**Hand-over after the visit to the FPV flying schools**

The customer runs flying schools and does its own repairs. It needs a bare frame for 5-inch FPV freestyle quadcopters, 2,000 a year, and fits its own motors, boards, camera and battery.

**Flying gear it must take**
- Wheelbase: 215 mm, motor to motor on the diagonal.
- Propellers: 129.5 mm across, blades turning 20 to 26 mm above the motor seat. Blades stay 5 mm apart and never touch the body.
- Motors: 22 or 23 series, bells up to 28 mm, M3 holes on circles of 16 to 19 mm, 15 N of thrust each.
- Two main boards: 30.5 mm square with M3 or 20 mm square with M2, needing 20 mm of height. The video transmitter has the same patterns and needs 10 mm.
- Camera: 22 or 19 mm wide, up to 15 g, M2 side screws, tilted by hand from level to 45° up.
- Battery: 250 g under 20 mm straps, held at 10 g (25 N).
- One flanged SMA antenna socket and two 3 mm receiver aerial tubes.

**Targets**
- At most 150 g with screws, and 50 mm tall without the battery.
- A motor seat rises no more than 0.5 mm at full throttle.
- An arm survives 100 N on its tip from any side.

Students crash daily, on grass and concrete, often in the wet. An instructor must change a broken arm at the field within ten minutes, using pocket tools, with boards and wiring left in place. Spares travel in a pouch, so few kinds, please. Motor vibration must not loosen screws.

We are a small sheet-cutting and turning shop. Our printers take no soft filament, and our finest router cutter is 1 mm.

The designer's answer:

## What a crash and full throttle ask

The frame has no moving joint. Three load cases size it:

- **Full throttle:** 15 N up at 107.5 mm from the middle.
- **Crash:** 100 N on an arm's tip. This is a shock, so I want the arm at about half its strength.
- **Battery:** 25 N, possibly all on one side of the strap.

Repair matters as much as strength. An arm must come out without disturbing the boards.

## Fitting four propellers round a narrow body

The blades turn at the height of the electronics bay, so they must miss the body as well as each other. The bay is 25 mm wide over the camera's side plates, and its nose standoffs stand 65 mm ahead of the middle and 12.5 mm to each side.

| Choice | Option | Result |
|---|---|---|
| Arm angle from centre line | 45° | Blades reach 3.3 mm into the nose standoffs |
| | **50°** | Blades 8.7 mm apart fore and aft, 35 mm across; 2.2 mm off the standoffs |
| | 55° | Motors 123 mm apart fore and aft: discs overlap by 6 mm |
| Arm structure | One-piece X | One broken arm means stripping the whole craft |
| | Separate arms, closed holes | The stack screw must come out, and the boards with it |
| | **Separate arms, forked roots** | The arm slides off a slackened stack screw |
| Video transmitter | Above the main boards | Bay 7.4 mm taller: 48 mm in all, close to the limit |
| | **In the tail** | 41 mm tall |
| Arm sheet, 5 mm | Glass/epoxy, about 24 GPa | Motor rises 0.57 mm: too soft |
| | Aluminium | Adds about 36 g: over 150 g |
| | **Carbon/epoxy, 50 GPa** | 0.27 mm for the arm, about 12 g each |

## Four identical arms in a sandwich

The arms lie between a 2 mm bottom plate and a 2 mm centre plate. All four are one piece, two of them turned over, so the pouch holds one kind of arm.

The shank is 10 mm wide and 5 mm thick. Its weakest section is at the outer clamp screw, 41.7 mm from the middle, where a 3.2 mm hole leaves 6.8 mm.

- Section modulus: 6.8 × 5² / 6 = 28.3 mm³, or 27.2 mm³ after the chamfers.
- Crash from below: 100 N × 83 mm / 27.2 mm³ = 305 MPa, about half the sheet's 600 MPa. A 4 mm arm would see about 480 MPa.
- Thrust: 15 N × 65.8 mm / 27.2 mm³ = 36 MPa.
- Rise: 15 × 65.8³ / (3 × 50,000 × 104) = 0.27 mm, taken as built in at the outer screw. If the root only rests near the middle, it is about 0.43 mm.

Three M3 screws hold each arm: the outer screw, the middle standoff's screw and the stack screw. Neighbouring roots butt within 0.1 mm. A sideways blow on the tip turns the arm about its outer screw and puts about 100 × 83 / 19.5 = 425 N on the standoff's screw, or 28 MPa on the hole wall.

The root's fork is 3.2 mm wide and follows the stack's diagonal. It also passes the M2 screw of a small stack. At the outer end, a point stands 21 mm from the motor axis. It reaches further forward than a 28 mm bell, so a front arm meets a wall with laminate before the bell.

## The bay, the camera and the battery

Short standoffs give 25 mm over the centre plate. The stack nuts take 2.4 mm, leaving 22.6 mm for the boards. Long standoffs of 32 mm stand on the bottom plate at nose and tail.

Two upright camera plates stand 22 mm apart. They measure 32.1 mm over their shoulders, so the top plate springs over them and pinches them. Plates and long standoffs are both held to ±0.04 mm, which leaves at least 0.02 mm of pinch beside the nose standoffs. Further back the bay's height also depends on the short standoffs and the sheet thickness, so the grip there has to be tested. The tabs have 0.2 mm of play and only locate. Rubber adapters 1.5 mm thick on each side narrow the gap to 19 mm.

The battery straps pass through slots 43 mm long in the top plate. The plate widens beside them, where the blades stay 13 mm away, so the rail outside each slot is 5.8 × 2 mm. With 25 N spread over a 20 mm strap, its end moment is 25 × (3 × 43² − 20²) / (24 × 43) = 125 N·mm. Divided by 5.8 × 2² / 6 = 3.87 mm³, that is 32 MPa, about a twentieth of the sheet's strength. A strap off the middle of the slot raises it to about 37 MPa, with the edge chamfer counted.

A straight plate edge would leave a rail of only 1.8 mm. It would see about 130 MPa when new, and about 470 MPa once concrete has scraped away half its thickness. The wide rail, scraped as thin, sees about 145 MPa.

## Aerials at the tail

A soft mount grips the two tail standoffs under the top plate. Its tongue aims the SMA socket backward and 30° up. Two 2.8 mm holes grip the 3 mm aerial tubes.

## Pieces and how they are made

| Piece | Count | Material | Process and what it asks |
|---|---|---|---|
| Arm | 4 | Carbon/epoxy sheet, 5 mm | Routed, fibres along the arm, turned over for the second chamfer |
| Bottom, centre, top plate | 1 each | Carbon/epoxy sheet, 2 mm | Drilled, routed, chamfered on one face |
| Camera plate | 2 | Carbon/epoxy sheet, 1.5 mm | Routed; reliefs at the tabs for a 1 mm cutter |
| Camera adapter | 2 | EPDM, hardness still to be set | Laser cut: webs of 1.07 mm between holes are too thin for a steel-rule die |
| Antenna mount | 1 | TPU | Moulded with 1° of draft, as we cannot print it; socket holes drilled in a jig |
| Battery pad | 1 | EPDM, self-adhesive, 2 mm | Die cut in one stroke |
| Short and long standoff | 4 + 4 | Aluminium 6061-T6 | Turned, knurled, tapped, anodised |

At 2,000 frames a year, only the mount and the pad get tools of their own.

Bought parts are 24 M3 button screws and eight M3 nuts. Every screw has a nylon locking patch and a 2 mm hexagon drive. The screws are 8, 12, 16 and 30 mm long.

## Leads, assembly and an arm change

Motor leads run along the arms and enter the bay through its open sides. Carbon conducts, so routed edges are deburred to spare the leads.

Assembly runs from above:

1. Stand the lower screws on their heads in a nest and lay in the outer arm nuts.
2. Add the bottom plate, the arms and the centre plate.
3. Fit the outer screws, stack nuts and short standoffs, then the long standoffs.
4. Press the antenna mount onto the tail pair.
5. Stand the camera plates, with their adapters stuck on, in their slots.
6. Fit the top plate and its eight screws, then stick down the pad.

To change an arm, unbolt its motor, take out its outer screw and the lower screw of its middle standoff, slacken its stack screw and any M2 board screw in its fork, and draw the arm out along the diagonal. The top plate and boards stay on. The tools are a 2 mm key, a thin 5.5 mm spanner and the keys for the motor's and small boards' own screws.

## Check against the brief

| Target | Verdict |
|---|---|
| 2,000 a year | Not shown: one mould and one die suffice, but the machine hours for 18,000 routed pieces and 16,000 standoffs must be worked out |
| 215 mm wheelbase, motor holes on 16 to 19 mm | Met: 2 × 107.5 mm, and slots that span both circles |
| Blades 5 mm apart | Met: 8.7 mm |
| Blades clear of the body | Met at rest: 1.7 mm to the top plate's edge in plan; to be tested in flight |
| At most 150 g | Met: 127.6 g |
| At most 50 mm tall | Met: 41 mm |
| Main boards, 20 mm high | Met: 22.6 mm, or 21 mm below a strap that fills its 1.6 mm slot; both patterns |
| Transmitter, 10 mm high | Met: 32 mm in the tail, both patterns |
| Camera 22 or 19 mm wide | Met: the adapters are left out for 22 mm |
| Camera of 15 g held; tilt 0 to 45° | To be tested with the schools' cameras |
| Battery held at 25 N | Strap rail met when new: 37 MPa at worst; scraped rails and slip under the strap to be tested |
| SMA socket and two aerial tubes | Met: a 6.5 mm hole with M2 holes 12.2 mm apart, and two 2.8 mm holes |
| Motor rise at most 0.5 mm | To be tested: 0.27 to 0.43 mm for the arm, and the plates' give comes on top |
| 100 N on an arm's tip | To be tested: the arm is at about half its strength, but the clamp needs a trial |
| Arm change in ten minutes, boards in place | Boards stay in place; time to be tested |
| Few kinds of spare | Met: one arm fits all four corners |
| Screws stay tight | To be tested; a patch stands five refits, then the screw is replaced |
| Wet grass | To be tested; metal parts are anodised, plated or zinc-flake coated |

There are three weak spots, and all three stay open. The blade gap at the nose is small, because the camera's width sets the body. If blades touch in the flight trials, the arms must open to 51°, which gives 2.8 mm there and 5.8 mm between blades. The camera's grip depends on a tight band on two kinds of piece, and on the thickness of the arm sandwich. That thickness and the short standoffs' length have no band in the model yet, and need one before release. The strap rails will suffer if the craft slides on its back. A scraped rail that breaks in flight can slacken or cut the strap and drop the battery on whoever is below. The rails are wide for that reason, but before release they must still hold 25 N after drag trials on concrete.

design.py (build123d, millimetres) builds the pieces and their assembly, and ends with product, the parts list, where each made piece names the folder of its shop programs. Its other words: bodies: what moves as one, the first standing still; joins: how the copies of a body hold; joints: a tree, each at 0 in the pose drawn; order: each copy with the way it comes from, and how far; show: about six seconds of the product at work; part_of: the larger machine; carries: the load of its use; yearly: how many are made in a year; spec: the ratings, loads, sizes and flows of such a product; tolerances: datums, sizes and fits that matter, by piece.

FILE: design.py
"""Plates are drawn with x toward the nose and y to the left, about the middle of the board stack.
An outline is a list of circles (x, y, r) joined by their tangents, counter-clockwise; a negative r is hollow."""
import math

from build123d import *


# Layout
WHEELBASE = 215
ARM_ANGLE = 50  # from the centre line: a squashed X
MOTOR_R = WHEELBASE / 2
ARM_SCREW_R = 41.7
NOSE_POST = (65, 12.5)
MID_POST = (28.5, 12.5)
TAIL_POST = (-76.5, 10.8)
STACK = 30.5  # flight controller pattern 30.5 x 30.5, M3
SMALL_STACK = 20  # flight controller pattern 20 x 20, M2
TAIL_STACK_X = -52  # both patterns again, for the video transmitter
M3_HOLE = 3.2
M2_HOLE = 2.2
LEAD_IN = 0.3  # at the mouths of the screw holes

# Materials and sheets
# The sheet that is ordered and cut for the arms and all plates: 50 GPa and 600 MPa in bending at least, fibres along the arms and the body.
# An arm then rises 0.3 at full thrust, rings at 190 Hz and sees 300 MPa from 100 N on its point; a strap rail sees 32 MPa from 25 N.
CARBON_SHEET = "3K plain-weave carbon fibre/epoxy sheet, T300, 0/90 lay-up, matte"
LAMINATE = "phenolic laminate"
SOFT_PLASTIC = "TPU"
DRAFT = 1  # of the moulded walls
PAD_RUBBER = "rubber EPDM"
ADAPTER_RUBBER = "rubber EPDM"
ARM_T = 5
PLATE_T = 2
CAMERA_T = 1.5
PAD_T = 2
EDGE_CHAMFER = 0.4
SANDWICH = ARM_T + 2 * PLATE_T

# Standoffs
SHORT_POST = 25  # clear height over the centre plate
LONG_POST = SHORT_POST + ARM_T + PLATE_T
KNURL_D = 6  # over the diamond knurl, which the lathe rolls and which is drawn as a plain band
KNURL_L = 5.5
WAIST_D = 5
POST_CHAMFER = 0.3
SPIGOT_D, SPIGOT_L, SPIGOT_EDGE = 5, 0.8, 0.1  # at both ends of a long standoff; the shoulder carries the antenna mount
PLAIN_END = [(KNURL_D / 2 - POST_CHAMFER, 0), (KNURL_D / 2, POST_CHAMFER)]  # radius and height, from the face to the knurl
SPIGOT_END = [(SPIGOT_D / 2 - SPIGOT_EDGE, 0), (SPIGOT_D / 2, SPIGOT_EDGE), (SPIGOT_D / 2, SPIGOT_L), (KNURL_D / 2, SPIGOT_L)]
THREAD_D = 3
THREAD_PITCH = 0.5
THREAD_DEPTH = 9
CORE_DEPTH = 10.5
CORE_D = THREAD_D - THREAD_PITCH
MOUTH_D = 3.4  # countersink of the thread
DRILL_POINT = 118

# Button screws ISO 7380 and nuts ISO 4032, M3
HEAD_D = 5.7
HEAD_H = 1.65
HEAD_RIM = 0.25
HEAD_TOP_D = 2.8
HEAD_DOME_R = 3
KEY_AF = 2
KEY_DEPTH = 1.1
TIP_CHAMFER = 0.35
NUT_AF = 5.5
NUT_H = 2.4
NUT_CHAMFER = 0.34
PLATE_SCREW_L = 8
ARM_SCREW_L = 12
POST_SCREW_L = 16
STACK_SCREW_L = 30
PATCH_L = 4  # locking nylon patch to DIN 267-28, which stands five refits
PATCH_LEAD = 2 * THREAD_PITCH  # bare threads at the tip

# Heights above the floor: the frame stands on the tips of the arm screws
BOTTOM_Z = ARM_SCREW_L - SANDWICH
ARM_Z = BOTTOM_Z + PLATE_T
CENTRE_Z = ARM_Z + ARM_T
BAY_Z = CENTRE_Z + PLATE_T
TOP_Z = BAY_Z + SHORT_POST
DECK_Z = TOP_Z + PLATE_T
OVER = (180, 0, 0)
UPRIGHT = (90, 0, 0)


def swap(a, b):
    """From (forward, sideways) on the frame to (along, across) on an arm, and back."""
    c, s = math.cos(math.radians(ARM_ANGLE)), math.sin(math.radians(ARM_ANGLE))
    return a * c + b * s, a * s - b * c


def pair(x, y):
    return [(x, y), (x, -y)]


def four(x, y):
    return pair(x, y) + pair(-x, y)


def both_sides(half):
    """The whole outline from its left half, nose to tail."""
    return half + [(x, -y, r) for x, y, r in reversed(half) if y]


def aft(circles):
    """The same stretch of outline behind the middle."""
    return [(-x, y, r) for x, y, r in reversed(circles)]


def on_arm(circle):
    return (*swap(*circle[:2]), circle[2])


# Arm clamp: curves that the arms and both lower plates share
SHANK_W = 10
ARM_SCREW = swap(ARM_SCREW_R, 0)
NECK_R = 9
LOBE = (*ARM_SCREW, SHANK_W / 2)
NECK = (*swap(40, SHANK_W / 2 + NECK_R), -NECK_R)
BAY = (0, 32.2, -15)
POST_EAR = (*MID_POST, KNURL_D / 2)
ROOT_NOTCH = (23.5, 0, -9.5)  # between the middle standoffs

# Hole patterns
STACK_SCREW = (STACK / 2, STACK / 2)
CLAMP_SPOTS = (ARM_SCREW, MID_POST, STACK_SCREW)
CLAMP_HOLES = [hole for spot in CLAMP_SPOTS for hole in four(*spot)]
SMALL_HOLES = four(SMALL_STACK / 2, SMALL_STACK / 2)
END_POSTS = pair(*NOSE_POST) + pair(*TAIL_POST)
MID_POSTS = four(*MID_POST)

# Arm
MOTOR_PAD_R = 13.6
MOTOR_HOLE = 8
MOTOR_CIRCLES = (16, 19)  # motor base of the 22 and 23 series: opposite M3 holes 16 to 19 apart
MOTOR_SLOT_W = 3.1
ROOT_R = 1
ROOT_PLAY = 0.1  # neighbouring roots butt within this
ROOT_EDGE = ROOT_R + ROOT_PLAY / 2
# The root is forked along the stack's diagonal: a broken arm slides off the slackened stack screw, and the boards stay in place
FORK_W = M3_HOLE
PRONG_R = 0.6
PRONG_EDGE = PRONG_R + ROOT_PLAY / 2
PRONG_TIP = PRONG_EDGE + (FORK_W / 2 + PRONG_R) * math.sqrt(2)
FORK = [(PRONG_TIP, PRONG_EDGE, PRONG_R), (*STACK_SCREW, -FORK_W / 2), (PRONG_EDGE, PRONG_TIP, PRONG_R)]
ARM_HOLES = [swap(*ARM_SCREW), swap(*MID_POST)]
ARM_OUTLINE = [
    *map(on_arm, FORK), on_arm((ROOT_EDGE, 16.2, ROOT_R)), on_arm(BAY),
    (43, -SHANK_W / 2 - 60, -60), (83.5, -SHANK_W / 2 - 24, -24),  # shank
    (MOTOR_R, 0, MOTOR_PAD_R), (130, 3.5, -9), (124.8, 11.6, 0.6), (113.7, -21, 35),  # pad and its point
    (85, SHANK_W / 2 + 15, -15), on_arm(NECK), on_arm(POST_EAR),
    on_arm(ROOT_NOTCH), on_arm((12.9, ROOT_EDGE, ROOT_R)),
]

# Vents
VENT_W = 2
VENT_R = VENT_W / 2
CHEVRON = (4.4, 7)  # the tip of a leg, from the apex
CROSS_VENT = both_sides([(-0.7, 0, 8), (5.9, 2.8, VENT_R), (3, 0, VENT_R)])

# Camera bay
CAMERA_GAP = 22  # mini camera; 19 for a micro camera between the adapters
TAB_PLAY = 0.2  # the tabs only locate the plates; their pinched shoulders hold them
RELIEF_R = 0.55  # corner reliefs for a 1 mm cutter
TAB_LEAD = 0.3  # rounds the tips of the tabs
FOOT_TABS, FOOT_TAB_L = (42.2, 53.2), 6
HEAD_TABS, HEAD_TAB_L = (38.7, 47.7), 5
CAMERA_PINCH = 0.1  # the shoulders stand so much higher than the standoffs: the top plate is sprung over them
ADAPTER_SQUEEZE = 0.3  # the same for the soft adapters
FOOT_SHOULDER, HEAD_SHOULDER = -CAMERA_PINCH / 2, LONG_POST + CAMERA_PINCH / 2
PINCH_BAND = 0.04  # plus or minus, on the shoulders and on the long standoffs
CAMERA_R = 1
CAMERA_FOOT, CAMERA_HEAD = (36.3, 59.9), (33.5, 55.5)  # rear and front corners
CAMERA_BACK = [(38.6, 28, 6), (31.5, 13, -9)]
CAMERA_WINDOWS = [[(44.5, 25.3, 1.7), (47.3, 21.2, 1.7), (49.3, 25.7, 1.5)],
                  [(47, 5.8, 1.7), (52.6, 5.8, 1.5), (48.8, 9.8, 2)]]
CAMERA_COLUMNS = [(52.7, 18.7), (55.7, 17.4)]  # the middle hole of each column; M2 camera screws
CAMERA_STEP = (-0.6, 4)
CAMERA_HOLES = [(x + k * CAMERA_STEP[0], y + k * CAMERA_STEP[1]) for x, y in CAMERA_COLUMNS for k in (-1, 0, 1)]
ADAPTER_T = 1.5

# Bottom plate
NOSE_EAR = (*NOSE_POST, 3.5)
TAIL_NOTCH = (-80, 0, -4.2)
STACK_EAR_R = 2.8
BOTTOM_OUTLINE = both_sides([
    (67.3, 0, 3), (70.4, 8.6, -3), NOSE_EAR, (57, 35.4, -20), (32.9, 20.9, -5.5),  # nose
    NECK, LOBE, BAY, *aft([NECK, LOBE]), (-31.7, 20.5, -4.2),  # arm clamp
    (TAIL_STACK_X + STACK / 2, STACK / 2, STACK_EAR_R), (-41.6, 16, -2), (-61.5, 17, -3),
    (TAIL_STACK_X - STACK / 2, STACK / 2, STACK_EAR_R), (-72.1, 16, -2),
    (*TAIL_POST, 3.2), (-82.7, 7.6, -3), (-80.2, 4.9, 0.6), TAIL_NOTCH,  # tail
])
NOSE_WINDOW = both_sides([(62.3, 0, 3), (61, 6.8, VENT_R), (61.7, 0, 7.5)])
TAIL_WINDOW = both_sides([(-51.8, 0, VENT_R), (-62, 3.7, VENT_R), (-67.7, 0, VENT_R)])
ARROW_VENT = both_sides([(18.3, 0, 0), (20.8, 6.8, VENT_R), (15, 0, VENT_R)])
BOTTOM_PITCH = 6.5
FRONT_CHEVRONS = [30 + k * BOTTOM_PITCH for k in range(3)]
REAR_CHEVRONS = [-27.8 - k * BOTTOM_PITCH for k in range(3)]
TIE_SLOTS = pair(TAIL_STACK_X, SMALL_STACK / 2) + pair(-68.8, 7.9)
TIE_SLOT = (5.6, 1.8)

# Centre plate
CENTRE_QUARTER = [ROOT_NOTCH, POST_EAR, NECK, LOBE]
CENTRE_OUTLINE = both_sides([*CENTRE_QUARTER, BAY, *aft(CENTRE_QUARTER)])

# Top plate
TOP_OUTLINE = both_sides([
    (59.7, 0, -9), NOSE_EAR,
    (48, 46, -30), (24, 5, 15), (-24, 5, 15), (-48, 44.2, -30),  # wide beside the strap slots: the rails scrape on concrete
    (*TAIL_POST, 3.4),
    (-81.2, 10.5, -1.2), (-80, 2.3, 7), (-86, 4.8, 0.6), TAIL_NOTCH,  # horn
])
STRAP_SLOT = (43, 1.6)  # for battery straps 20 wide
STRAP_Y = 13.4
CROSS_SLOT_L = 16.6
CROSS_SLOTS = (14.3, -22.2)
NOSE_CHEVRONS = (24.8, 32.3)
DECK_CHEVRONS = (-31, -38)
DECK_DIAMONDS = [both_sides([(-11.5, 0, VENT_R), (-13.3, 1.4, VENT_R), (-17.5, 0, VENT_R)]),
                 both_sides([(-48.6, 0, VENT_R), (-54, 2.8, VENT_R), (-56.5, 0, VENT_R)])]
DECK_LEAF = [(-68.2, 2.3, 0.9), (-63.5, 2.4, 0.9), (-58.6, 7.5, 0.9), (-63.3, 6.5, 0.9)]

# Battery pad
PAD_MARGIN = 0.5  # its vents are so much wider than the plate's, a side
PAD_R = 0.8
PAD_SIDE = 11.8
PAD_SCREW_R = 3.4
PAD_HOLE_R = 2.2
PAD_OUTLINE = both_sides([
    (12.5, 9.5, PAD_R), (9.6, 10.6, -PAD_HOLE_R), (6.6, PAD_SIDE, PAD_R),
    (-7.2, PAD_SIDE, PAD_R), (-10.2, 10.4, -PAD_HOLE_R), (-13.2, PAD_SIDE, PAD_R),
    (-24.3, PAD_SIDE, PAD_R), (-MID_POST[0], MID_POST[1], -PAD_SCREW_R), (-32.8, 12.2, PAD_R), (-48, -46, 60),
    (-72.2, 13.2, PAD_R), (*TAIL_POST, -PAD_SCREW_R), (-76, 6.4, PAD_R), (-76, 4.8, PAD_R), (-81.2, 0, -6),
])
PAD_WINDOW = 15.4
PAD_WINDOW_R = 5.5

# Antenna mount
MOUNT_H = KNURL_L
SLEEVE_R = 4.5
SLEEVE_GRIP = 0.4  # on the diameter of the knurl
SLEEVE_LEAD = 0.4
LIP_T = SPIGOT_L + 0.1  # pinched between the standoff's shoulder and the top plate
MOUNT_BACK = -90
MOUNT_GAP = 2 * (TAIL_POST[1] - SLEEVE_R)
MOUNT_FILLET = 2
MOUNT_LAND = 0.5  # blunts the edge over the tongue
TONGUE_TILT = 30
TONGUE_T = 3.2
TONGUE_W = 19
TONGUE_L = 11.5
TONGUE_R = 7
TONGUE_FRONT = MOUNT_BACK + TONGUE_T / math.cos(math.radians(TONGUE_TILT))
MOUNT_OUTLINE = both_sides([(TONGUE_FRONT - MOUNT_LAND + MOUNT_FILLET, MOUNT_GAP / 2 - MOUNT_FILLET, -MOUNT_FILLET),
                            (*TAIL_POST, SLEEVE_R), (-80, TAIL_POST[1] + SLEEVE_R - 10, 10), (MOUNT_BACK + MOUNT_FILLET, 10, MOUNT_FILLET)])
TONGUE_BACK = Plane((MOUNT_BACK, 0, 0), x_dir=Vector(0, 0, -1).rotate(Axis.Y, TONGUE_TILT), z_dir=Vector(1, 0, 0).rotate(Axis.Y, TONGUE_TILT))
AERIAL = (-83.8, 11.6)
AERIAL_D = 2.8  # grips a receiver aerial tube of 3
SMA_DOWN = 6.8
SMA_D = 6.5  # SMA socket, 1/4-36
SMA_SCREWS = 12.2  # SMA two-hole flange 15.9 x 5.7, M2; it lies on the back of the tongue, its nuts in front
SMA_PANEL = 2  # the tongue's thickness at the socket
SMA_ROOM = 3.3  # clear above the screws, for the flange or a nut driver of 6


def outline(circles, grow=0):
    """The face inside the circles and their tangents, grown all round."""
    ring = [(Vector(x, y), r + grow) for x, y, r in circles]
    runs = []
    for (a, ra), (b, rb) in zip(ring, ring[1:] + ring[:1]):
        heading = (b - a).normalized().rotate(Axis.Z, -math.degrees(math.asin((rb - ra) / (b - a).length)))
        left = heading.rotate(Axis.Z, 90)
        runs.append((a - left * ra, b - left * rb, heading))
    with BuildSketch() as face:
        with BuildLine():
            for (start, end, heading), (onward, _, _) in zip(runs, runs[1:] + runs[:1]):
                Line(start, end)
                if (onward - end).length > 1e-6:
                    TangentArc(end, onward, tangent=heading)
        make_face()
    return face.sketch


def chevron(width):
    """A V-shaped vent with its apex on the origin, open toward +x."""
    crook = width / 2 / math.cos(math.atan2(*CHEVRON))
    return outline(both_sides([(crook, 0, 0), (*CHEVRON, width / 2), (0, 0, width / 2)]))


def cross_vents():
    with BuildSketch() as vents:
        with PolarLocations(0, 4):
            add(outline(CROSS_VENT))
    return vents.sketch


def deck_vents(grow):
    """The vents that the top plate and the battery pad share."""
    with BuildSketch() as vents:
        add(outline(DECK_LEAF, grow))
        mirror(about=Plane.XZ)
        for diamond in DECK_DIAMONDS:
            add(outline(diamond, grow))
        with Locations([(x, 0) for x in DECK_CHEVRONS]):
            add(chevron(VENT_W + 2 * grow), rotation=180)
        with Locations((CROSS_SLOTS[1], 0)):
            SlotOverall(CROSS_SLOT_L + 2 * grow, VENT_W + 2 * grow, rotation=90)
    return vents.sketch


def tab_spots(places):
    return [spot for x in places for spot in pair(x, (CAMERA_GAP + CAMERA_T) / 2)]


def tab_slots(places, tab):
    """Slots for the tabs of both camera plates, relieved in their corners."""
    length, width = tab + TAB_PLAY, CAMERA_T + TAB_PLAY
    with BuildSketch() as slots:
        with Locations(tab_spots(places)):
            Rectangle(length, width)
            with GridLocations(length - 2 * RELIEF_R, width, 2, 2):
                Circle(RELIEF_R)
    return slots.sketch


def cheek(oversize):
    """The outline of a camera plate or adapter that is so much higher than the bay; y is the height over the bottom plate."""
    low, high = CAMERA_R - oversize / 2, LONG_POST - CAMERA_R + oversize / 2
    return outline([*((x, low, CAMERA_R) for x in CAMERA_FOOT), *((x, high, CAMERA_R) for x in reversed(CAMERA_HEAD)), *CAMERA_BACK])


def socket_holes():
    """For a flanged SMA socket in the tongue of the antenna mount."""
    with BuildSketch() as holes:
        with Locations((SMA_DOWN, 0)):
            Circle(SMA_D / 2)
            with GridLocations(0, SMA_SCREWS, 1, 2):
                Circle(M2_HOLE / 2)
    return holes.sketch


def on_top(spots, height):
    return [Location((*spot, height)) for spot in spots]


def underneath(spots, height=0):
    return [Location((*spot, height), OVER) for spot in spots]


def make_arm():
    """The front right arm; turned over it is the front left one."""
    with BuildPart() as arm:
        extrude(outline(ARM_OUTLINE), ARM_T)
        chamfer(arm.faces().filter_by(Plane.XY).edges(), EDGE_CHAMFER)
        with BuildSketch():
            with Locations((MOTOR_R, 0)):
                Circle(MOTOR_HOLE / 2)
                with PolarLocations(sum(MOTOR_CIRCLES) / 4, 4, start_angle=45):
                    SlotCenterToCenter((MOTOR_CIRCLES[1] - MOTOR_CIRCLES[0]) / 2, MOTOR_SLOT_W)
        extrude(amount=ARM_T, mode=Mode.SUBTRACT)
        with Locations(on_top(ARM_HOLES, ARM_T) + underneath(ARM_HOLES)):
            CounterSinkHole(M3_HOLE / 2, M3_HOLE / 2 + LEAD_IN, counter_sink_angle=90)
    return arm.part


def make_bottom_plate():
    with BuildPart() as plate:
        extrude(outline(BOTTOM_OUTLINE), PLATE_T)
        chamfer(plate.faces().sort_by(Axis.Z)[0].edges(), EDGE_CHAMFER)
        with BuildSketch() as vents:
            add([outline(NOSE_WINDOW), outline(TAIL_WINDOW), cross_vents(), tab_slots(FOOT_TABS, FOOT_TAB_L)])
            with PolarLocations(0, 2):
                add(outline(ARROW_VENT))
            with Locations([(x, 0) for x in FRONT_CHEVRONS]):
                add(chevron(VENT_W))
            with Locations([(x, 0) for x in REAR_CHEVRONS]):
                add(chevron(VENT_W), rotation=180)
            with Locations(TIE_SLOTS):
                SlotOverall(*TIE_SLOT)
        extrude(vents.sketch, PLATE_T, dir=(0, 0, 1), mode=Mode.SUBTRACT)
        with Locations(underneath(CLAMP_HOLES + END_POSTS)):
            CounterSinkHole(M3_HOLE / 2, M3_HOLE / 2 + LEAD_IN, counter_sink_angle=90)
        with Locations(SMALL_HOLES):
            Hole(M2_HOLE / 2)
        with Locations((TAIL_STACK_X, 0)):
            with GridLocations(STACK, STACK, 2, 2):
                Hole(M3_HOLE / 2)
            with Locations(SMALL_HOLES):
                Hole(M2_HOLE / 2)
    return plate.part


def make_centre_plate():
    with BuildPart() as plate:
        extrude(outline(CENTRE_OUTLINE), PLATE_T)
        chamfer(plate.faces().sort_by(Axis.Z)[-1].edges(), EDGE_CHAMFER)
        extrude(cross_vents(), PLATE_T, mode=Mode.SUBTRACT)
        with Locations(on_top(four(*ARM_SCREW), PLATE_T) + underneath(MID_POSTS + four(*STACK_SCREW))):
            CounterSinkHole(M3_HOLE / 2, M3_HOLE / 2 + LEAD_IN, counter_sink_angle=90)
        with Locations(SMALL_HOLES):
            Hole(M2_HOLE / 2)
    return plate.part


def make_top_plate():
    with BuildPart() as plate:
        extrude(outline(TOP_OUTLINE), PLATE_T)
        chamfer(plate.faces().sort_by(Axis.Z)[-1].edges(), EDGE_CHAMFER)
        with BuildSketch() as vents:
            add([deck_vents(0), cross_vents(), tab_slots(HEAD_TABS, HEAD_TAB_L)])
            with Locations([(x, 0) for x in NOSE_CHEVRONS]):
                add(chevron(VENT_W))
            with Locations((CROSS_SLOTS[0], 0)):
                SlotOverall(CROSS_SLOT_L, VENT_W, rotation=90)
            with Locations(pair(0, STRAP_Y)):
                SlotOverall(*STRAP_SLOT)
        extrude(vents.sketch, PLATE_T, dir=(0, 0, 1), mode=Mode.SUBTRACT)
        with Locations(on_top(END_POSTS + MID_POSTS, PLATE_T)):
            CounterSinkHole(M3_HOLE / 2, M3_HOLE / 2 + LEAD_IN, counter_sink_angle=90)
        with Locations(SMALL_HOLES):
            Hole(M2_HOLE / 2)
    return plate.part


def make_camera_plate():
    """Its tabs end flush with the outer faces of the bottom and top plates."""
    with BuildPart() as plate:
        with BuildSketch():
            add(cheek(CAMERA_PINCH))
            for places, length, shoulder in ((FOOT_TABS, FOOT_TAB_L, FOOT_SHOULDER), (HEAD_TABS, HEAD_TAB_L, HEAD_SHOULDER)):
                with Locations([(x, shoulder) for x in places]):
                    RectangleRounded(length, 2 * PLATE_T - CAMERA_PINCH, TAB_LEAD)
                    with GridLocations(length + 2 * RELIEF_R, 0, 2, 1):
                        Circle(RELIEF_R, mode=Mode.SUBTRACT)
            for window in CAMERA_WINDOWS:
                add(outline(window), mode=Mode.SUBTRACT)
        extrude(amount=CAMERA_T)
        with Locations(CAMERA_HOLES):
            Hole(M2_HOLE / 2)
    return plate.part


def make_camera_adapter():
    """A flat, soft liner that fits either camera plate; the camera's screws clamp it."""
    with BuildPart() as adapter:
        with BuildSketch():
            add(cheek(ADAPTER_SQUEEZE))
            add(outline(CAMERA_WINDOWS[0]), mode=Mode.SUBTRACT)
        extrude(amount=ADAPTER_T)
        with Locations(CAMERA_HOLES):
            Hole(M2_HOLE / 2)
    return adapter.part


def make_antenna_mount():
    """Hangs from z = 0, the underside of the top plate; its slanted tongue takes the video antenna's socket."""
    bore_r = (KNURL_D - SLEEVE_GRIP) / 2
    lean = Vector(0, -TONGUE_BACK.x_dir.Z * math.tan(math.radians(DRAFT)), 0)
    with BuildPart() as mount:
        with BuildSketch(Plane.XY.reverse()):
            add(outline(MOUNT_OUTLINE))
        extrude(amount=MOUNT_H, taper=DRAFT)
        for side in (-1, 1):
            with BuildSketch():
                with Locations((TONGUE_FRONT, side * MOUNT_FILLET / 2)):
                    RectangleRounded(4 * MOUNT_FILLET, MOUNT_GAP - MOUNT_FILLET, MOUNT_FILLET, align=(Align.MIN, Align.CENTER))
            extrude(amount=TONGUE_L, dir=TONGUE_BACK.x_dir + lean * side, mode=Mode.SUBTRACT)
        with BuildSketch(TONGUE_BACK) as tongue:
            Rectangle(TONGUE_L, TONGUE_W, align=(Align.MIN, Align.CENTER))
            fillet(tongue.vertices().group_by(Axis.X)[-1], TONGUE_R)
        extrude(amount=TONGUE_T, taper=2 * DRAFT)
        with BuildSketch(TONGUE_BACK.offset(SMA_PANEL)):
            with Locations((SMA_DOWN - SMA_ROOM, 0)):
                Rectangle(TONGUE_L, 2 * TONGUE_W, align=(Align.MIN, Align.CENTER))
        extrude(amount=TONGUE_L, mode=Mode.SUBTRACT)
        with BuildSketch(TONGUE_BACK):
            add(socket_holes())
        extrude(amount=SMA_PANEL, mode=Mode.SUBTRACT)
        with Locations(underneath(pair(*TAIL_POST), -MOUNT_H)):
            CounterSinkHole(bore_r, bore_r + SLEEVE_LEAD, depth=MOUNT_H - LIP_T, counter_sink_angle=90)
            Hole((SPIGOT_D - SLEEVE_GRIP) / 2, depth=MOUNT_H)
        with Locations(pair(*AERIAL)):
            Hole(AERIAL_D / 2, depth=MOUNT_H)
    return mount.part


def make_battery_pad():
    with BuildPart() as pad:
        with BuildSketch():
            add(outline(PAD_OUTLINE))
            add(deck_vents(PAD_MARGIN), mode=Mode.SUBTRACT)
            RectangleRounded(PAD_WINDOW, PAD_WINDOW, PAD_WINDOW_R, mode=Mode.SUBTRACT)
        extrude(amount=PAD_T)
    return pad.part


def standoff(length, end):
    """A waisted post, tapped M3 at both ends; the two bands carry a diamond knurl."""
    band, waist, step = KNURL_D / 2, WAIST_D / 2, (KNURL_D - WAIST_D) / 2
    point = CORE_D / 2 / math.tan(math.radians(DRILL_POINT / 2))
    with BuildPart() as post:
        with BuildSketch(Plane.XZ):
            with BuildLine():
                Polyline((0, length / 2), (0, CORE_DEPTH + point), (CORE_D / 2, CORE_DEPTH), (CORE_D / 2, THREAD_DEPTH),
                         (THREAD_D / 2, THREAD_DEPTH), (THREAD_D / 2, (MOUTH_D - THREAD_D) / 2), (MOUTH_D / 2, 0),
                         *end, (band, KNURL_L), (waist, KNURL_L + step), (waist, length / 2), close=True)
            make_face()
        revolve(axis=Axis.Z)
        mirror(about=Plane.XY.offset(length / 2))
    return post.part


def make_short_standoff():
    return standoff(SHORT_POST, PLAIN_END)


def make_long_standoff():
    return standoff(LONG_POST, SPIGOT_END)


def button_screw(length):
    shank = THREAD_D / 2
    with BuildPart() as screw:
        with BuildSketch(Plane.XZ):
            with BuildLine():
                Polyline((HEAD_TOP_D / 2, HEAD_H), (0, HEAD_H), (0, -length), (shank - TIP_CHAMFER, -length),
                         (shank, TIP_CHAMFER - length), (shank, 0), (HEAD_D / 2, 0), (HEAD_D / 2, HEAD_RIM))
                RadiusArc((HEAD_TOP_D / 2, HEAD_H), (HEAD_D / 2, HEAD_RIM), HEAD_DOME_R)
            make_face()
        revolve(axis=Axis.Z)
        with BuildSketch(Plane.XY.offset(HEAD_H)):
            RegularPolygon(KEY_AF / 2, 6, major_radius=False)
        extrude(amount=-KEY_DEPTH, mode=Mode.SUBTRACT)
    return screw.part


def make_nut():
    flat, corner = NUT_AF / 2, NUT_AF / 2 + NUT_CHAMFER / math.tan(math.radians(30))
    with BuildPart() as nut:
        with BuildSketch(Plane.XZ):
            Polygon((THREAD_D / 2, 0), (flat, 0), (corner, NUT_CHAMFER), (corner, NUT_H - NUT_CHAMFER),
                    (flat, NUT_H), (THREAD_D / 2, NUT_H), align=None)
        revolve(axis=Axis.Z)
        with BuildSketch():
            RegularPolygon(flat, 6, major_radius=False)
        extrude(amount=NUT_H, mode=Mode.INTERSECT)
    return nut.part


HEADING = Location((0, 0, 0), (0, 0, -90))  # the nose points to -y


def at(z, spot=(0, 0), turn=(0, 0, 0)):
    return HEADING * Location((*spot, z), turn)


def arm_place(angle, over):
    return at(CENTRE_Z if over else ARM_Z, turn=(0, 0, angle)) * Location((0, 0, 0), OVER if over else (0, 0, 0))


ARMS = [(-ARM_ANGLE, False), (ARM_ANGLE, True), (180 - ARM_ANGLE, False), (180 + ARM_ANGLE, True)]

if __name__ == "__main__":
    arm, camera_plate, camera_adapter, nut = make_arm(), make_camera_plate(), make_camera_adapter(), make_nut()
    short_standoff, long_standoff = make_short_standoff(), make_long_standoff()
    plate_screw, arm_screw, post_screw, stack_screw = map(button_screw, (PLATE_SCREW_L, ARM_SCREW_L, POST_SCREW_L, STACK_SCREW_L))
    assembly = Compound(children=[
        at(BOTTOM_Z) * make_bottom_plate(),  # Bottom plate-1
        *[arm_place(*place) * arm for place in ARMS],  # Arm
        at(CENTRE_Z) * make_centre_plate(),  # Centre plate-1
        *[at(BAY_Z, spot) * arm_screw for spot in four(*ARM_SCREW)],  # Arm screw, thread lock
        *[at(BOTTOM_Z, spot, OVER) * nut for spot in four(*ARM_SCREW)],  # Nut
        *[at(BOTTOM_Z, spot, OVER) * stack_screw for spot in four(*STACK_SCREW)],  # Stack screw, thread lock
        *[at(BAY_Z, spot) * nut for spot in four(*STACK_SCREW)],  # Nut
        *[at(BOTTOM_Z, spot, OVER) * post_screw for spot in MID_POSTS],  # Standoff screw, thread lock
        *[at(BAY_Z, spot) * short_standoff for spot in MID_POSTS],  # Short standoff
        *[at(BOTTOM_Z, spot, OVER) * plate_screw for spot in END_POSTS],  # Plate screw, thread lock
        *[at(ARM_Z, spot) * long_standoff for spot in END_POSTS],  # Long standoff
        at(TOP_Z) * make_antenna_mount(),  # Antenna mount-1
        at(ARM_Z, (0, -CAMERA_GAP / 2), UPRIGHT) * camera_plate,  # Camera plate-1
        at(ARM_Z, (0, CAMERA_GAP / 2 + CAMERA_T), UPRIGHT) * camera_plate,  # Camera plate-2
        at(ARM_Z, (0, ADAPTER_T - CAMERA_GAP / 2), UPRIGHT) * camera_adapter,  # Camera adapter-1
        at(ARM_Z, (0, CAMERA_GAP / 2), UPRIGHT) * camera_adapter,  # Camera adapter-2
        at(TOP_Z) * make_top_plate(),  # Top plate-1
        *[at(DECK_Z, spot) * plate_screw for spot in END_POSTS + MID_POSTS],  # Plate screw, thread lock
        at(DECK_Z) * make_battery_pad(),  # Battery pad-1
    ])


def copies(name, first, last):
    return [f"{name}-{n}" for n in range(first, last + 1)]


def put(names, way, travel):
    return {"put": names, "from": way, "travel": travel}


def post_threads(length):
    return [{"male": False, "d": THREAD_D, "pitch": THREAD_PITCH, "from": [0, 0, a], "to": [0, 0, b]}
            for a, b in ((0, THREAD_DEPTH), (length, length - THREAD_DEPTH))]


def locking_screw(length, patch_end=None):
    """Bought with its patch, which ends so far under the head."""
    end = patch_end or length - PATCH_LEAD
    return {"bought": f"ISO7380 M3x{length} with nylon locking patch {end - PATCH_L:g} to {end:g} under the head", "finish": "nickel-plated steel"}


def carbon(folder, finish):
    return {"folder": folder, "material": LAMINATE, "stock": CARBON_SHEET, "finish": finish}


THRUST_NEWTONS = 15  # a 23 series motor with a 5.1-inch propeller at full throttle
BATTERY_NEWTONS = 25  # a 250 g pack at 10 g
ABOVE, BELOW = [0, 0, 1], [0, 0, -1]
CARBON = "#4a4c54 carbon fibre plastic"  # the bare, matte weave of the sheet
BLUE, BLACK = "#0a78d2 anodised", "#17181a plastic"

product = {
    "name": "5-inch FPV quadcopter frame",
    "yearly": 2000,
    "part_of": "5-inch FPV quadcopter",  # sold bare: motors, propellers, boards, camera and battery are the owner's
    "pieces": {
        "Arm": carbon("arm", CARBON),
        "Bottom plate": carbon("bottom_plate", CARBON),
        "Centre plate": carbon("centre_plate", CARBON),
        "Top plate": carbon("top_plate", CARBON),
        "Camera plate": carbon("camera_plate", "#26272b carbon fibre plastic"),
        "Camera adapter": {"folder": "camera_adapter", "material": ADAPTER_RUBBER, "finish": "black rubber"},
        "Antenna mount": {"folder": "antenna_mount", "material": SOFT_PLASTIC, "finish": BLACK},
        "Battery pad": {"folder": "battery_pad", "material": PAD_RUBBER, "finish": "black rubber"},
        "Short standoff": {"folder": "short_standoff", "material": "aluminium 6061-T6", "finish": BLUE, "threads": post_threads(SHORT_POST)},
        "Long standoff": {"folder": "long_standoff", "material": "aluminium 6061-T6", "finish": BLUE, "threads": post_threads(LONG_POST)},
        "Plate screw, thread lock": locking_screw(PLATE_SCREW_L),
        "Arm screw, thread lock": locking_screw(ARM_SCREW_L),
        "Standoff screw, thread lock": locking_screw(POST_SCREW_L),
        "Stack screw, thread lock": locking_screw(STACK_SCREW_L, patch_end=math.ceil(SANDWICH + NUT_H)),  # the patch lies in its nut
        "Nut": {"bought": "ISO4032 M3", "finish": "#70737a zinc flake steel"},
    },
    "bodies": {"frame": ["Bottom plate-1"]},
    "joins": [
        ["Antenna mount-1", "Long standoff-3", "press"],
        ["Antenna mount-1", "Long standoff-4", "press"],
        ["Camera adapter-1", "Camera plate-1", "glue"],  # by contact adhesive; left out for a 22 mm camera
        ["Camera adapter-2", "Camera plate-2", "glue"],
        ["Battery pad-1", "Top plate-1", "glue"],  # by its self-adhesive back
    ],
    "joints": [],  # the frame is rigid: it has no axis, drive, board or cable of its own
    "order": [
        # Built from above in a nest: hexagon pins carry the lower screws, heads down, pockets the arm nuts, and pads the arms' tips.
        # The standing screws locate the plates, and each arm on two of them.
        {"put": copies("Stack screw, thread lock", 1, 4) + copies("Standoff screw, thread lock", 1, 4)
                + copies("Plate screw, thread lock", 1, 4) + copies("Nut", 1, 4)},
        put(["Bottom plate-1"], ABOVE, 35),
        *[put([name], ABOVE, 35) for name in copies("Arm", 1, 4)],
        put(["Centre plate-1"], ABOVE, 30),
        put(copies("Arm screw, thread lock", 1, 4), ABOVE, 20),
        put(copies("Nut", 5, 8), ABOVE, 25),
        put(copies("Short standoff", 1, 4), ABOVE, 25),
        put(copies("Long standoff", 1, 4), ABOVE, 35),
        put(["Antenna mount-1"], ABOVE, 20),
        {"group": "right cheek", "steps": [{"put": ["Camera plate-1"]}, put(["Camera adapter-1"], [1, 0, 0], 10)]},
        put(["@right cheek"], ABOVE, 40),
        {"group": "left cheek", "steps": [{"put": ["Camera plate-2"]}, put(["Camera adapter-2"], [-1, 0, 0], 10)]},
        put(["@left cheek"], ABOVE, 40),
        put(["Top plate-1"], ABOVE, 20),
        put(copies("Plate screw, thread lock", 5, 12), ABOVE, 15),
        put(["Battery pad-1"], ABOVE, 15),
    ],
    "show": [],
    "carries": [{"on": ["Battery pad-1"], "newtons": BATTERY_NEWTONS}],
    "tolerances": {
        "Camera plate": {"general": "ISO 2768-mK", "datums": [[sum(FOOT_TABS) / 2, FOOT_SHOULDER, CAMERA_T / 2]],
                         "features": [{"at": [sum(HEAD_TABS) / 2, HEAD_SHOULDER, CAMERA_T / 2], "place": PINCH_BAND}]},
        "Long standoff": {"general": "ISO 2768-mK", "datums": [[(MOUTH_D + SPIGOT_D) / 4, 0, 0]],
                          "features": [{"at": [(MOUTH_D + SPIGOT_D) / 4, 0, LONG_POST], "place": PINCH_BAND}]},
    },
    "spec": {
        "grams": 127.6,
        "mates": [["Bottom plate-1", f"holes {STACK}"], ["Bottom plate-1", f"holes {SMALL_STACK}"], ["Centre plate-1", f"holes {SMALL_STACK}"]],
        "loads": [{"on": name, "newtons": THRUST_NEWTONS, "way": ABOVE, "at": list((arm_place(*place) * Location((MOTOR_R, 0, ARM_T / 2))).position)}
                  for name, place in zip(copies("Arm", 1, 4), ARMS)],
    },
}
